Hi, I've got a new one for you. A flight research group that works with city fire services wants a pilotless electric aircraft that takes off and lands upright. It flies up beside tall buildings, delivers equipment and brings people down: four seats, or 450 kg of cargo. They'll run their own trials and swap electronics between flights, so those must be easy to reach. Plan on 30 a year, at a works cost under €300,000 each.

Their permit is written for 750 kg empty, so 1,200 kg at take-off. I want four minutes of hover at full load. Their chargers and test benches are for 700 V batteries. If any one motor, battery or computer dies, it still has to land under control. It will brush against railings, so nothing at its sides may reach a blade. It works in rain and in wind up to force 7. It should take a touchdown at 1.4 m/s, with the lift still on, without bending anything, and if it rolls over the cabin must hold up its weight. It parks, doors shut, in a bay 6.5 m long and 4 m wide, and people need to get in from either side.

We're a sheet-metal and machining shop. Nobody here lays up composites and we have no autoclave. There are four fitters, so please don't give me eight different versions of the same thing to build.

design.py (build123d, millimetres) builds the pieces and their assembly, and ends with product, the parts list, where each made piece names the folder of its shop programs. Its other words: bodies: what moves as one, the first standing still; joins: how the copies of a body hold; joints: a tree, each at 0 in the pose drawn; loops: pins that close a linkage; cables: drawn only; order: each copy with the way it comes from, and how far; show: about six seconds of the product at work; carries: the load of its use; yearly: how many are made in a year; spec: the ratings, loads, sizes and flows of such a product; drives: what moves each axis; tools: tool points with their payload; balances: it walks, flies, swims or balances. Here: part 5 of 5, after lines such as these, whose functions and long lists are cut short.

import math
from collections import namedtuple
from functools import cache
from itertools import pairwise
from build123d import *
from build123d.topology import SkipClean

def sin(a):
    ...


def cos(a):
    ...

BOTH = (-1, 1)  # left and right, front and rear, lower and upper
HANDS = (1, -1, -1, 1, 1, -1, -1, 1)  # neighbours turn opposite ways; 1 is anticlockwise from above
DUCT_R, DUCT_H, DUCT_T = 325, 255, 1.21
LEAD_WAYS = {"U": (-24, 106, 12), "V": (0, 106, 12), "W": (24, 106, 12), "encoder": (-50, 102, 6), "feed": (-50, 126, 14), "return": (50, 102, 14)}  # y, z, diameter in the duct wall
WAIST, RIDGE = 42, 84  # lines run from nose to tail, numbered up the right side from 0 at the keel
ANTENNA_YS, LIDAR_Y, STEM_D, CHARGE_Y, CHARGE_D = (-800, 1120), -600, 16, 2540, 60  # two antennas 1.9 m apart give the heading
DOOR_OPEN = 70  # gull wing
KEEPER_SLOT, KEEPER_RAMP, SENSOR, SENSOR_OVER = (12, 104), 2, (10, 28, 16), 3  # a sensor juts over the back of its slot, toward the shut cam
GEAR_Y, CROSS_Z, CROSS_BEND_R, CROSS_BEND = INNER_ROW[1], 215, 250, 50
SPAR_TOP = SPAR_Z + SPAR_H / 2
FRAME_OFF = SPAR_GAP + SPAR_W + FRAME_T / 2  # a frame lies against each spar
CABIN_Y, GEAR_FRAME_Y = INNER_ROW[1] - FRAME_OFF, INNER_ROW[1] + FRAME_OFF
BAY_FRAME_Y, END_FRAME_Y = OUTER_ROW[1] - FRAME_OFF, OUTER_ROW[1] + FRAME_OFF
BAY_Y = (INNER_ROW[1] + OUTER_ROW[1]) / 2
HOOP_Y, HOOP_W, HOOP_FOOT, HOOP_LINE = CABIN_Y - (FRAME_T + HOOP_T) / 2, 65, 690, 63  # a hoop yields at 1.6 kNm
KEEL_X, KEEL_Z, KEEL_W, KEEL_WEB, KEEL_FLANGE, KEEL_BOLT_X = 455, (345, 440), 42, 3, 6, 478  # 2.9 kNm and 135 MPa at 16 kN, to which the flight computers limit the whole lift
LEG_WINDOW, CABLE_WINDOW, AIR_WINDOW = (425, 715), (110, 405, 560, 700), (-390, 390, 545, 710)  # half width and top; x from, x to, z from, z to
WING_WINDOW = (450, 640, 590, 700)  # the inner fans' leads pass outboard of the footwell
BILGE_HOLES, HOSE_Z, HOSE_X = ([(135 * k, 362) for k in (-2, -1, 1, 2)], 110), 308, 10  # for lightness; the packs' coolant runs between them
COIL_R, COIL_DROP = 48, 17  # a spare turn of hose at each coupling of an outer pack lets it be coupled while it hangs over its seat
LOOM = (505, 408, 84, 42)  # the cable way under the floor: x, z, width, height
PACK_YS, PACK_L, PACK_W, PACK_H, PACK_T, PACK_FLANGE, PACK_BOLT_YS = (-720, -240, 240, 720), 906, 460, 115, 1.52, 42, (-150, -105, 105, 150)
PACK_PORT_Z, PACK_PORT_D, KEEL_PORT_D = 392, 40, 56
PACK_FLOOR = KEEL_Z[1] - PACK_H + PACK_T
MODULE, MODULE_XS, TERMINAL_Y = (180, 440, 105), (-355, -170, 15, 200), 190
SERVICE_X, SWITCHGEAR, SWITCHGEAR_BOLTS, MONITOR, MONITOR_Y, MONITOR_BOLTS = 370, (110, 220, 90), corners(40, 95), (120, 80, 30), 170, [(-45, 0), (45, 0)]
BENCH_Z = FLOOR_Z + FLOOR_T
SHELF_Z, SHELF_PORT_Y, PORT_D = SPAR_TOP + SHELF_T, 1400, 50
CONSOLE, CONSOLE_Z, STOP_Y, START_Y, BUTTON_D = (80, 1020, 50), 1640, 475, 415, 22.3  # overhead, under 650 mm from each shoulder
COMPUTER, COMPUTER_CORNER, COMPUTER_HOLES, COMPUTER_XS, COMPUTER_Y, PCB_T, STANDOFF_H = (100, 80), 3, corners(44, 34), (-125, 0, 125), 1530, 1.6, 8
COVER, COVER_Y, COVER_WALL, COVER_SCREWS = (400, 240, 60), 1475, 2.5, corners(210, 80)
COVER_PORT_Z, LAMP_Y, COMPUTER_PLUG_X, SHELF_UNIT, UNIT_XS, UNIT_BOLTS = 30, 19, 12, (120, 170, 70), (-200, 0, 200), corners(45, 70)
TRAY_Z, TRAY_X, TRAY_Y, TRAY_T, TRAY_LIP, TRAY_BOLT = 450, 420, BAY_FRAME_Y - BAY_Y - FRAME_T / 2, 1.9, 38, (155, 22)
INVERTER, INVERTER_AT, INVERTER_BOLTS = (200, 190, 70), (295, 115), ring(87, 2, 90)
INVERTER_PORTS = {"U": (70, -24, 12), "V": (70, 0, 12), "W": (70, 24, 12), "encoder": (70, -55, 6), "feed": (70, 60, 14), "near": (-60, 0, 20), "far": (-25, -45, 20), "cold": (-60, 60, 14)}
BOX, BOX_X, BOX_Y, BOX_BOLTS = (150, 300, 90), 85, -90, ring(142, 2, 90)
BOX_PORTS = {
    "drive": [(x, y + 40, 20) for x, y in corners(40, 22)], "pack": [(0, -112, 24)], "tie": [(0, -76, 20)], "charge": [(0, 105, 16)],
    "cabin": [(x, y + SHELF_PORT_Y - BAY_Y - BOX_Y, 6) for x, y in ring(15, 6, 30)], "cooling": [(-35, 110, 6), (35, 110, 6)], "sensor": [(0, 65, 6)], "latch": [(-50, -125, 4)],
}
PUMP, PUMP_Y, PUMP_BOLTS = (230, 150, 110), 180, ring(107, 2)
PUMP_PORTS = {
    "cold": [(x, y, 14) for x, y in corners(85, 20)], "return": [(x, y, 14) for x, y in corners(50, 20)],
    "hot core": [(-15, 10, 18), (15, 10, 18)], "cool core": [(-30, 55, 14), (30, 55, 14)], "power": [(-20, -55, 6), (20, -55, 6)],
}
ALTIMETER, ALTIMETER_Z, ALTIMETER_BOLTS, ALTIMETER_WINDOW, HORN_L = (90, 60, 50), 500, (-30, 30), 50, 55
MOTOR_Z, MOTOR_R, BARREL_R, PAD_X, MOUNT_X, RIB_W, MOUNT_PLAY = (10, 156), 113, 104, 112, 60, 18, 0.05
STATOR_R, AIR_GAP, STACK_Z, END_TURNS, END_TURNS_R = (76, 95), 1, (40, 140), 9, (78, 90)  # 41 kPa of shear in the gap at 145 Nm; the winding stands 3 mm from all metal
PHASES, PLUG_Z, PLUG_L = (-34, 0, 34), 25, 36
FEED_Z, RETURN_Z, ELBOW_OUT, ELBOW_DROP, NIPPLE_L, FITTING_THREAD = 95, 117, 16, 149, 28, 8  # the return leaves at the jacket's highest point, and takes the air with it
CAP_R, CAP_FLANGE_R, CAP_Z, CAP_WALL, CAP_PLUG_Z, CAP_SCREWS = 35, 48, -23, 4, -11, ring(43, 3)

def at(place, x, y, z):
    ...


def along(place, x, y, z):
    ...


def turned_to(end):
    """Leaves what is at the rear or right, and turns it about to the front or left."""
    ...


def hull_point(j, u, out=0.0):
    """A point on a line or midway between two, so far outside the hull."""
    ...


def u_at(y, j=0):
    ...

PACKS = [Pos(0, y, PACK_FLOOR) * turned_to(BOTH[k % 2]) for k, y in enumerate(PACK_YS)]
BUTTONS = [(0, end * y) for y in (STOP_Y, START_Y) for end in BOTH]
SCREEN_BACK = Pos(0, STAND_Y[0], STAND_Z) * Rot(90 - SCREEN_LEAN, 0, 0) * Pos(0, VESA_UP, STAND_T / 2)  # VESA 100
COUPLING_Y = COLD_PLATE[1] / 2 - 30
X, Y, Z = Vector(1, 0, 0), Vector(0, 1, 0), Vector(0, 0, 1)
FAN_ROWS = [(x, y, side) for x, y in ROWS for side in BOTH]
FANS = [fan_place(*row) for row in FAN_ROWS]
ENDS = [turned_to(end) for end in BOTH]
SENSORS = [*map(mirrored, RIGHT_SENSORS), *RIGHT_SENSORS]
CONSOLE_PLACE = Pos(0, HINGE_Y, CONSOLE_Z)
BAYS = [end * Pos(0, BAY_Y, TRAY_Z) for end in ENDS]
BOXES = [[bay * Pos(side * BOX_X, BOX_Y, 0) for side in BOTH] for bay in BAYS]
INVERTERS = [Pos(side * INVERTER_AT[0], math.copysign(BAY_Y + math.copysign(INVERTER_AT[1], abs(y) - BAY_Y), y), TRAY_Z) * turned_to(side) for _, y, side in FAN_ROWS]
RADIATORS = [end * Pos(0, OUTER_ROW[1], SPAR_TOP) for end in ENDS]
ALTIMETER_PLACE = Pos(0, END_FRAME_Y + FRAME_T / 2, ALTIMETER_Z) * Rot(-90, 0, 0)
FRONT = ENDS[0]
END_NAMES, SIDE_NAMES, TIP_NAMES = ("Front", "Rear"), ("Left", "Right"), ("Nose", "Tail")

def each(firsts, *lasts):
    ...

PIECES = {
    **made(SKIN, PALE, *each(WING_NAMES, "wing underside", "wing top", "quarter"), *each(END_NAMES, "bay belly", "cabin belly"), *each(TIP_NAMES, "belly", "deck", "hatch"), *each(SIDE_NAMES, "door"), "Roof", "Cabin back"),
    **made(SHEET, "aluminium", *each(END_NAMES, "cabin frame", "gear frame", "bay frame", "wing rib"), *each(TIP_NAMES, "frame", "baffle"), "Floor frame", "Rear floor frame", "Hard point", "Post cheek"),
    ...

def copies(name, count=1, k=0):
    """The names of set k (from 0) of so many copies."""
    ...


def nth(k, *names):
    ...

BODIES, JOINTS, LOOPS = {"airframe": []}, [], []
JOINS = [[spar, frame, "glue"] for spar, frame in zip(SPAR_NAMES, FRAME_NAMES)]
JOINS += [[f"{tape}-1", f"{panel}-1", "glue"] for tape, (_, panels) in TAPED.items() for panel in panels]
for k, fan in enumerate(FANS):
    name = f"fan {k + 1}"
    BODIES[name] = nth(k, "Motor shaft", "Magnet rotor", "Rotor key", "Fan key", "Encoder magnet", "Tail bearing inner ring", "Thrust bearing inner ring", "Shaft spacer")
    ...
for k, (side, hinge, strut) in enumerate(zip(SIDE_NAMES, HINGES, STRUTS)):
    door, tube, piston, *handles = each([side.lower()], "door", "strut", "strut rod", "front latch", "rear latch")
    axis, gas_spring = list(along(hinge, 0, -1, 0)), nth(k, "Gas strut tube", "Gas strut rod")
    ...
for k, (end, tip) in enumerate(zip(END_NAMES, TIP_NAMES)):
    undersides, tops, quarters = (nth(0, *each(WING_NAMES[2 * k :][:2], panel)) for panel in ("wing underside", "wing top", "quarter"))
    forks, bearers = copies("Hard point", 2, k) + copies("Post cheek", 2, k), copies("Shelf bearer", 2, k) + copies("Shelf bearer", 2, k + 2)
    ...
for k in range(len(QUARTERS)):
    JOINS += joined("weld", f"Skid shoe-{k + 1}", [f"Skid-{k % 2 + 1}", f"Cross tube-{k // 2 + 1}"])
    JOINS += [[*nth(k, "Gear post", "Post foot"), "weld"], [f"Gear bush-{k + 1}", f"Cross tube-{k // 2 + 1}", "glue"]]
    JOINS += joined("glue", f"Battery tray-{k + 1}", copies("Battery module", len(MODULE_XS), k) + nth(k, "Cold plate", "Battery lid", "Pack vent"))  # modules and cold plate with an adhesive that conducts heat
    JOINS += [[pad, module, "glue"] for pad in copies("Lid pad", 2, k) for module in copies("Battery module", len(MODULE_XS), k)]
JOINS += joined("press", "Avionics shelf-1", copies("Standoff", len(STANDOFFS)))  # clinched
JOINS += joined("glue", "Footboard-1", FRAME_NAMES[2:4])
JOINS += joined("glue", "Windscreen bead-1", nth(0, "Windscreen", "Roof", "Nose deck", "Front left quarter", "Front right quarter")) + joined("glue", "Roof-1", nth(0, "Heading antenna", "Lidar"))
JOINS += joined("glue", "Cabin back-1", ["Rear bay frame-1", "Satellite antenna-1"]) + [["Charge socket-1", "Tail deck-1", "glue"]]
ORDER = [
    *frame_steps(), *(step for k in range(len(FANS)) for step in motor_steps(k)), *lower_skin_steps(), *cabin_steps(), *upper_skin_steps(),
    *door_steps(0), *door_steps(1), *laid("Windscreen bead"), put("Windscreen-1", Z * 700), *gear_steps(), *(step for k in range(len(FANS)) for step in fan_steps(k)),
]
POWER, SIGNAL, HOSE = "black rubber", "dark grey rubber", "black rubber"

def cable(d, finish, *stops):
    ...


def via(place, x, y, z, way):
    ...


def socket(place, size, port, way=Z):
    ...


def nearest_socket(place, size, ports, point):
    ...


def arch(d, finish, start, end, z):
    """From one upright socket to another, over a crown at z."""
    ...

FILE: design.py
def fan_cables(k):
    """Up from the inverter, through the frame, out between the spars and through the duct bracket."""
    (_, y, side), fan, drive, bay = FAN_ROWS[k], FANS[k], INVERTERS[k], BAYS[k // 4]
    row = Pos(0, y, 0) * turned_to(side)
    toward, (x0, x1, *_) = math.copysign(1, side * (drive.position.Y - y)), WING_WINDOW if abs(y) < BAY_Y else CABLE_WINDOW

    def run(name, x):
        way_y, way_z, _ = LEAD_WAYS[name]
        return [via(row, x, toward * FRAME_OFF, 670, Y * -toward), via(row, x1 + 170, way_y, at(fan, -DUCT_R - 60, 0, way_z).Z, X), *(via(fan, -DUCT_R + dx, way_y, way_z, X) for dx in (-15, 10))]

    from_drive = lambda name: [socket(drive, INVERTER, INVERTER_PORTS[name]), *run(name, x1 - 80 + toward * INVERTER_PORTS[name][1])]
    corner, pump = drive.position - bay.position, bay * Pos(0, PUMP_Y, 0)
    near, far = (nearest_socket(box, BOX, BOX_PORTS["drive"], box.position + corner) for box in sorted(BOXES[k // 4], key=lambda box: (box.position - drive.position).length))
    to_pump = lambda name: nearest_socket(pump, PUMP, PUMP_PORTS[name], pump.position + corner)
    elbow_end = RETURN_Z - ELBOW_DROP
    return [
        *(cable(12, POWER, *from_drive(phase), *(via(fan, x, plug_y, PLUG_Z, X) for x in (-PAD_X - PLUG_L, -END_TURNS_R[0] - 2))) for phase, plug_y in zip("UVW", PHASES)),
        cable(6, SIGNAL, *from_drive("encoder"), *(via(fan, x, 0, CAP_PLUG_Z, X) for x in (-MOTOR_R, -CAP_R + 5)), via(fan, 8, 0, -3, X)),
        cable(14, HOSE, *from_drive("feed"), via(fan, -PAD_X - NIPPLE_L, 0, FEED_Z, X)),
        cable(
            14, HOSE, (to_pump("return")[0], Z), *run("return", max(x0 + 20, x1 - 205)), via(fan, -MOTOR_R - 15, 62, -20, X * 2 - Z),
            via(fan, 70, 5, elbow_end - 50, X - Y * 0.2), via(fan, PAD_X + ELBOW_OUT, 0, elbow_end, Z),
        ),
        arch(20, POWER, socket(drive, INVERTER, INVERTER_PORTS["near"]), near, 625),
        arch(20, POWER, socket(drive, INVERTER, INVERTER_PORTS["far"]), far, 700 + 14 * side),
        arch(14, HOSE, socket(drive, INVERTER, INVERTER_PORTS["cold"]), to_pump("cold"), 655),
    ]


def loom(bay, x, y):
    """Along the keel from y, and through the cabin and gear frames."""
    return [via(bay, x, far - BAY_Y, LOOM[1] - 5 - TRAY_Z, Y) for far in (y, CABIN_Y, GEAR_FRAME_Y + 10)]


def pack_cables(k):
    """Within a pack the current runs in insulated flat copper braid, 20 x 3, which is given by its thickness."""
    pack, bay, top = PACKS[k], BAYS[k // 2], MODULE[2] + 4
    side = round(along(pack, 1, 0, 0).dot(along(bay, 1, 0, 0)))
    pole = lambda n, end, way: via(pack, MODULE_XS[n] + 10 * way, end * TERMINAL_Y, top, X)
    stud = lambda y: via(pack, SERVICE_X, y, SWITCHGEAR[2] + 3, X)
    edge = MODULE_XS[-1] + MODULE[0] / 2
    return [
        *(cable(6, POWER, pole(n, (-1) ** n, 1), pole(n + 1, (-1) ** n, -1)) for n in range(3)),
        cable(6, POWER, pole(3, -1, 1), via(pack, edge, -TERMINAL_Y, top, X), stud(-90)),
        cable(6, POWER, via(pack, MODULE_XS[0], 10 - TERMINAL_Y, top, Y), *(via(pack, x, -50, top, X) for x in (MODULE_XS[0] + 45, edge)), stud(-50)),
        *(cable(4, SIGNAL, via(pack, x, 110 + 12 * n, top - 2, X), via(pack, edge, 110 + 12 * n, top, X), via(pack, SERVICE_X, MONITOR_Y - 25 + 12 * n, MONITOR[2], -Z)) for n, x in enumerate(MODULE_XS)),
        cable(4, SIGNAL, via(pack, SERVICE_X, SWITCHGEAR[1] / 2, 15, Y), via(pack, SERVICE_X, MONITOR_Y - MONITOR[1] / 2, 15, Y)),
        cable(
            24, "orange rubber", via(pack, PACK_L / 2, 0, PACK_PORT_Z - PACK_FLOOR, X), *loom(bay, side * (LOOM[0] + 20), abs(PACK_YS[k]) + 85),
            via(bay, side * 505, -205, 60, Z), via(bay, side * 290, -205, 205, X * -side), socket(BOXES[k // 2][side > 0], BOX, *BOX_PORTS["pack"], -Z),
        ),
    ]


def spare_turn(place, side, y, way):
    """A flat coil of hose beside a coupling at y. It rises to the coupling (1) or falls from it (-1), and so passes under itself."""
    def stop(a):
        rise, slope = (-sin(a), -cos(a)) if 90 <= a <= 270 else (math.copysign(1, a - 180), 0)
        point = side * (HOSE_X + COIL_R * (1 - cos(a))), y + COIL_R * sin(a), HOSE_Z + COIL_DROP * (way * rise - 1) / 2
        return via(place, *point, Vector(side * sin(a), cos(a), way * slope * COIL_DROP / 2 / COIL_R))

    return [stop(a) for a in range(0, 361, 45)]


def cooling_cables(k):
    """Each box feeds one pump of the drives and one radiator fan."""
    bay, radiator, end = BAYS[k], RADIATORS[k], ENDS[k]
    run = lambda x, z: [via(bay, x, BAY_FRAME_Y - BAY_Y, z - TRAY_Z, Y), via(radiator, x, 0, 0, Z)]
    pump, lines = bay * Pos(0, PUMP_Y, 0), []
    for n, (side, box) in enumerate(zip(BOTH, BOXES[k])):
        bilge = lambda *ys: [via(end, side * HOSE_X, y, HOSE_Z, Y) for y in ys]
        lines += [
            cable(18, HOSE, socket(pump, PUMP, PUMP_PORTS["hot core"][n]), *run(side * 140, 675)),
            cable(14, HOSE, socket(pump, PUMP, PUMP_PORTS["cool core"][n]), *run(side * 170, 650)),
            cable(14, HOSE, *bilge(PACK_YS[2] + COUPLING_Y), *spare_turn(end, side, PACK_YS[3] - COUPLING_Y, 1)),
            cable(
                14, HOSE, *spare_turn(end, side, PACK_YS[3] + COUPLING_Y, -1), *bilge(CABIN_Y + 30, GEAR_FRAME_Y + 30),
                via(pump, side * HOSE_X, -120, -110, Y + Z * 0.15), via(pump, side * HOSE_X, 0, -NIPPLE_L, Z),
            ),
            cable(6, SIGNAL, socket(box, BOX, BOX_PORTS["cooling"][n]), *run(side * 235, 600)),
            arch(6, SIGNAL, socket(box, BOX, BOX_PORTS["cooling"][1 - n]), socket(pump, PUMP, PUMP_PORTS["power"][n], -Z), 610),
        ]
    return lines


def side_cables(n):
    """The left (0) or right (1) bus: its tie, its leads to the three computers, to its radio and to the charge socket, and its door's sensors."""
    side, here, front_box, rear_box, ports = BOTH[n], Location(), BOXES[0][1 - n], BOXES[1][n], BOX_PORTS["cabin"]
    x = side * (LOOM[0] - 14)
    halves = [
        [*loom(bay, x * end, 900), via(bay, 480 * side * end, -170, 70, Z), via(bay, 290 * side * end, -170, 250, X * -side * end), socket(box, BOX, *BOX_PORTS["tie"], -Z)]
        for bay, box, end in zip(BAYS, (front_box, rear_box), BOTH)
    ]
    front_sensor, rear_sensor = ([(at(sensor, 0, 0, SENSOR[2] * 0.75) + Y * end * SENSOR[1] / 2, -Y) for end in BOTH] for sensor in SENSORS[2 * n :][:2])
    by_floor = [(705, 0, 560), (640, -490, BENCH_Z + 4), (625, -600, 425), *((LOOM[0] + 3, -y, LOOM[1] + 13) for y in (900, GEAR_FRAME_Y + 10))]
    to_computer = lambda x: via(here, x + side * COMPUTER_PLUG_X, COMPUTER_Y - COMPUTER[1] / 2 + 2, SPAR_TOP + STANDOFF_H + PCB_T + 3, Y)
    return [
        cable(20, "orange rubber", *((point, -way) for point, way in halves[0][::-1]), *(via(here, x, 780 * end, KEEL_Z[0] + 18, Y) for end in BOTH), *halves[1]),
        *(
            cable(6, SIGNAL, *riser(rear_box, port), via(here, (x + side * BOX_X) / 2, 1445, SHELF_Z + 30 + 6 * side, Vector(x - side * BOX_X, 40, 0)), to_computer(x))
            for port, x in zip(ports[2::-1], COMPUTER_XS)
        ),
        cable(6, SIGNAL, *from_cover(n, 3 + 2 * n), via(here, UNIT_XS[2 * n], GEAR_Y + SHELF_UNIT[1] / 2, SHELF_Z + COVER_PORT_Z, -Y)),
        cable(16, "orange rubber", *to_tail(n, side * 135, *BOX_PORTS["charge"]), (hull_point(RIDGE, u_at(CHARGE_Y)) + X * 12 * side - Z * 33, Z)),
        cable(4, SIGNAL, rear_sensor[0], front_sensor[1]),
        cable(
            4, SIGNAL, front_sensor[0], *(via(here, side * x, y, z, -Y) for x, y, z in by_floor),
            via(here, side * 500, -1275, 520, Z), via(here, side * 300, -1265, 600, X * -side), socket(front_box, BOX, *BOX_PORTS["latch"], -Z),
        ),
    ]


def riser(box, port):
    return [socket(box, BOX, port), via(box, *port[:2], SHELF_Z - TRAY_Z, Z)]


def from_cover(n, port):
    """Up from a rear box, and forward out of the avionics cover."""
    return [*riser(BOXES[1][n], BOX_PORTS["cabin"][port]), via(Location(), BOTH[n] * BOX_X + 8 * (port - 4), COVER_Y - COVER[1] / 2, SHELF_Z + COVER_PORT_Z, -Y)]


def to_tail(n, x, port):
    return [socket(BOXES[1][n], BOX, port), *(via(Location(), x, y, 615, Y) for y in (BAY_FRAME_Y, END_FRAME_Y))]

def cabin_cables():
    """The roof's leads rise behind the rear seats, pass under the hoop and lie in the console."""
    here, top = Location(), SHELF_Z + SHELF_UNIT[2]
    under = lambda y, depth: (hull_point(RIDGE, u_at(y)) - Z * depth, Z)
    in_console = lambda x, *ys: [via(CONSOLE_PLACE, x, y, CONSOLE[2] / 2, -Y) for y in ys]
    overhead = lambda x: [via(here, x, 1270, 1200, Z), via(here, x, HOOP_Y, 1600, Z * 0.3 - Y), *in_console(x, CONSOLE[1] / 2 + 40)]
    ys = sorted((y for _, y in BUTTONS), reverse=True)
    return [
        cable(6, SIGNAL, *from_cover(0, 4), *overhead(0), *in_console(0, ys[0] + 10)),
        *(cable(6, SIGNAL, *in_console(0, a - 10, b + 10)) for a, b in pairwise(ys)),
        cable(6, SIGNAL, *from_cover(1, 4), *overhead(25), *in_console(25, -CONSOLE[1] / 2), under(LIDAR_Y, 49)),
        cable(5, SIGNAL, via(here, UNIT_XS[0], GEAR_Y + 60, top, Z), *overhead(-25), *in_console(-25, -CONSOLE[1] / 2), under(ANTENNA_YS[0], 21)),
        cable(5, SIGNAL, via(here, UNIT_XS[2], GEAR_Y + 60, top, Z), via(here, 50, 1270, 1200, Z), via(here, 50, 1150, 1540, Z), under(ANTENNA_YS[1], 21)),
        *(cable(6, SIGNAL, *from_cover(n, 5 - 2 * n), via(here, side * 30, GEAR_Y + SHELF_UNIT[1] / 2, SHELF_Z + COVER_PORT_Z, -Y)) for n, side in enumerate(BOTH)),
        cable(6, SIGNAL, *riser(BOXES[0][1], BOX_PORTS["cabin"][4]), via(FRONT * SCREEN_BACK, 180, -100, 0, Z)),
        cable(6, SIGNAL, *to_tail(0, -160, *BOX_PORTS["sensor"]), via(ALTIMETER_PLACE, 0, -ALTIMETER[2] / 2, ALTIMETER[1] / 2, Y)),
    ]


# Rails. 700 V: a left and a right bus. Each has two fused packs, each on its own box, and a tie of 200 A between the front and the rear box.
# A pack gives 205 A in hover, 260 A with a fan out and 275 A with another pack out, of the 280 A that it is rated for. That is some 5 minutes of flight.
# Every inverter takes a lead from each bus, with two 25 mm2 cores, 24 V and CAN, and sheds a faulty one; so no pack, box, tie or bus stops a fan.
# The rail floats, and the boxes watch its insulation; every case is earthed to the frame by its screws and by its lead's screen. The charge socket feeds both buses (40 A each).
# 24 V: a 30 A converter in each box, and the standby battery by a diode to each bus. The ties carry it, CAN and the stop loop.
# Each of the three flight computers has a plug, a transceiver and a fused supply on each bus. The inverters follow the middle of the three demands.
# Heading comes from the two radios' antennas, and from a magnetometer on each computer.
# Fan motor k: inverter k (245 A peak) by three plugged 25 mm2 phase leads. There are no brakes: the inverters slow the fans.
# Encoder k: 5 V from inverter k, which reads the angle over three RS-485 pairs. The stator's thermistor has a pilot pair in lead V.
# Pumps, radiator fans, screen, radios, lidar, altimeter, buttons and latch sensors: a fused 24 V + CAN lead each.
# On the ground a stop button breaks the coils of all eight contactors, by the ties and the signal cores of the two-core 50 mm2 pack leads.
# In flight the boxes bridge that contact, and the button's second one calls for a landing. The fans start only with all four latches shut.
# Coolant, 6 l/min to each fan: twin pumps, inverter, motor jacket, manifold, and the radiator's hot core (14 kW).
# The packs have their own circuit through the cold plates and the radiator's first core. Their mass takes up most of a flight's heat, and that circuit cools them before the next.
# Leads and hoses are tied to spars and keels every 200 mm; the ties aren't drawn
CABLES = [line for lay, count in ((fan_cables, len(FANS)), (pack_cables, len(PACKS)), (cooling_cables, len(BAYS)), (side_cables, 2)) for k in range(count) for line in lay(k)] + cabin_cables()


def fans_at(turns):
    return {f"fan {k + 1}": 360 * turns * hand for k, hand in enumerate(HANDS)}


def both_at(angle, *joints):
    return dict.fromkeys(each(map(str.lower, SIDE_NAMES), *joints), angle)


product = {
    "name": "Eight-duct pilotless eVTOL",
    "yearly": 30,
    "pieces": PIECES,
    "bodies": BODIES,
    "joins": JOINS,
    "joints": JOINTS,
    "loops": LOOPS,
    "drives": [{"joint": f"fan {k + 1}", "by": nth(k, "Stator", "Magnet rotor"), "rated": 145, "peak": 230, "speed": 42000} for k in range(len(FANS))],  # sized for a landing with one fan out
    "tools": [{"on": "Middle floor-2", "at": [0, PACK_YS[2], BENCH_Z], "payload_kg": 450}],  # the load is spread over seats and floor
    "balances": True,
    "carries": [{"on": copies("Seat", 4), "newtons": 4400}],
    "cables": CABLES,
    "order": ORDER,
    "show": [
        {"move": both_at(90, "front latch", "rear latch"), "seconds": 0.3}, {"move": both_at(DOOR_OPEN, "door"), "seconds": 1}, {"move": both_at(0, "door"), "seconds": 1},
        {"move": both_at(0, "front latch", "rear latch"), "seconds": 0.3}, {"move": fans_at(1), "seconds": 1, "steady": True}, {"move": fans_at(8), "seconds": 3, "steady": True},
    ],
    "spec": {
        "size": [5600, None, None], "grams": 750000, "volts": 700,
        "loads": [{"on": "Fan hub-1", "newtons": 2950, "way": list(along(FANS[0], 0, 0, 1))}, {"joint": "fan 1", "newton_metres": 230}],  # one of eight alike
    },
}
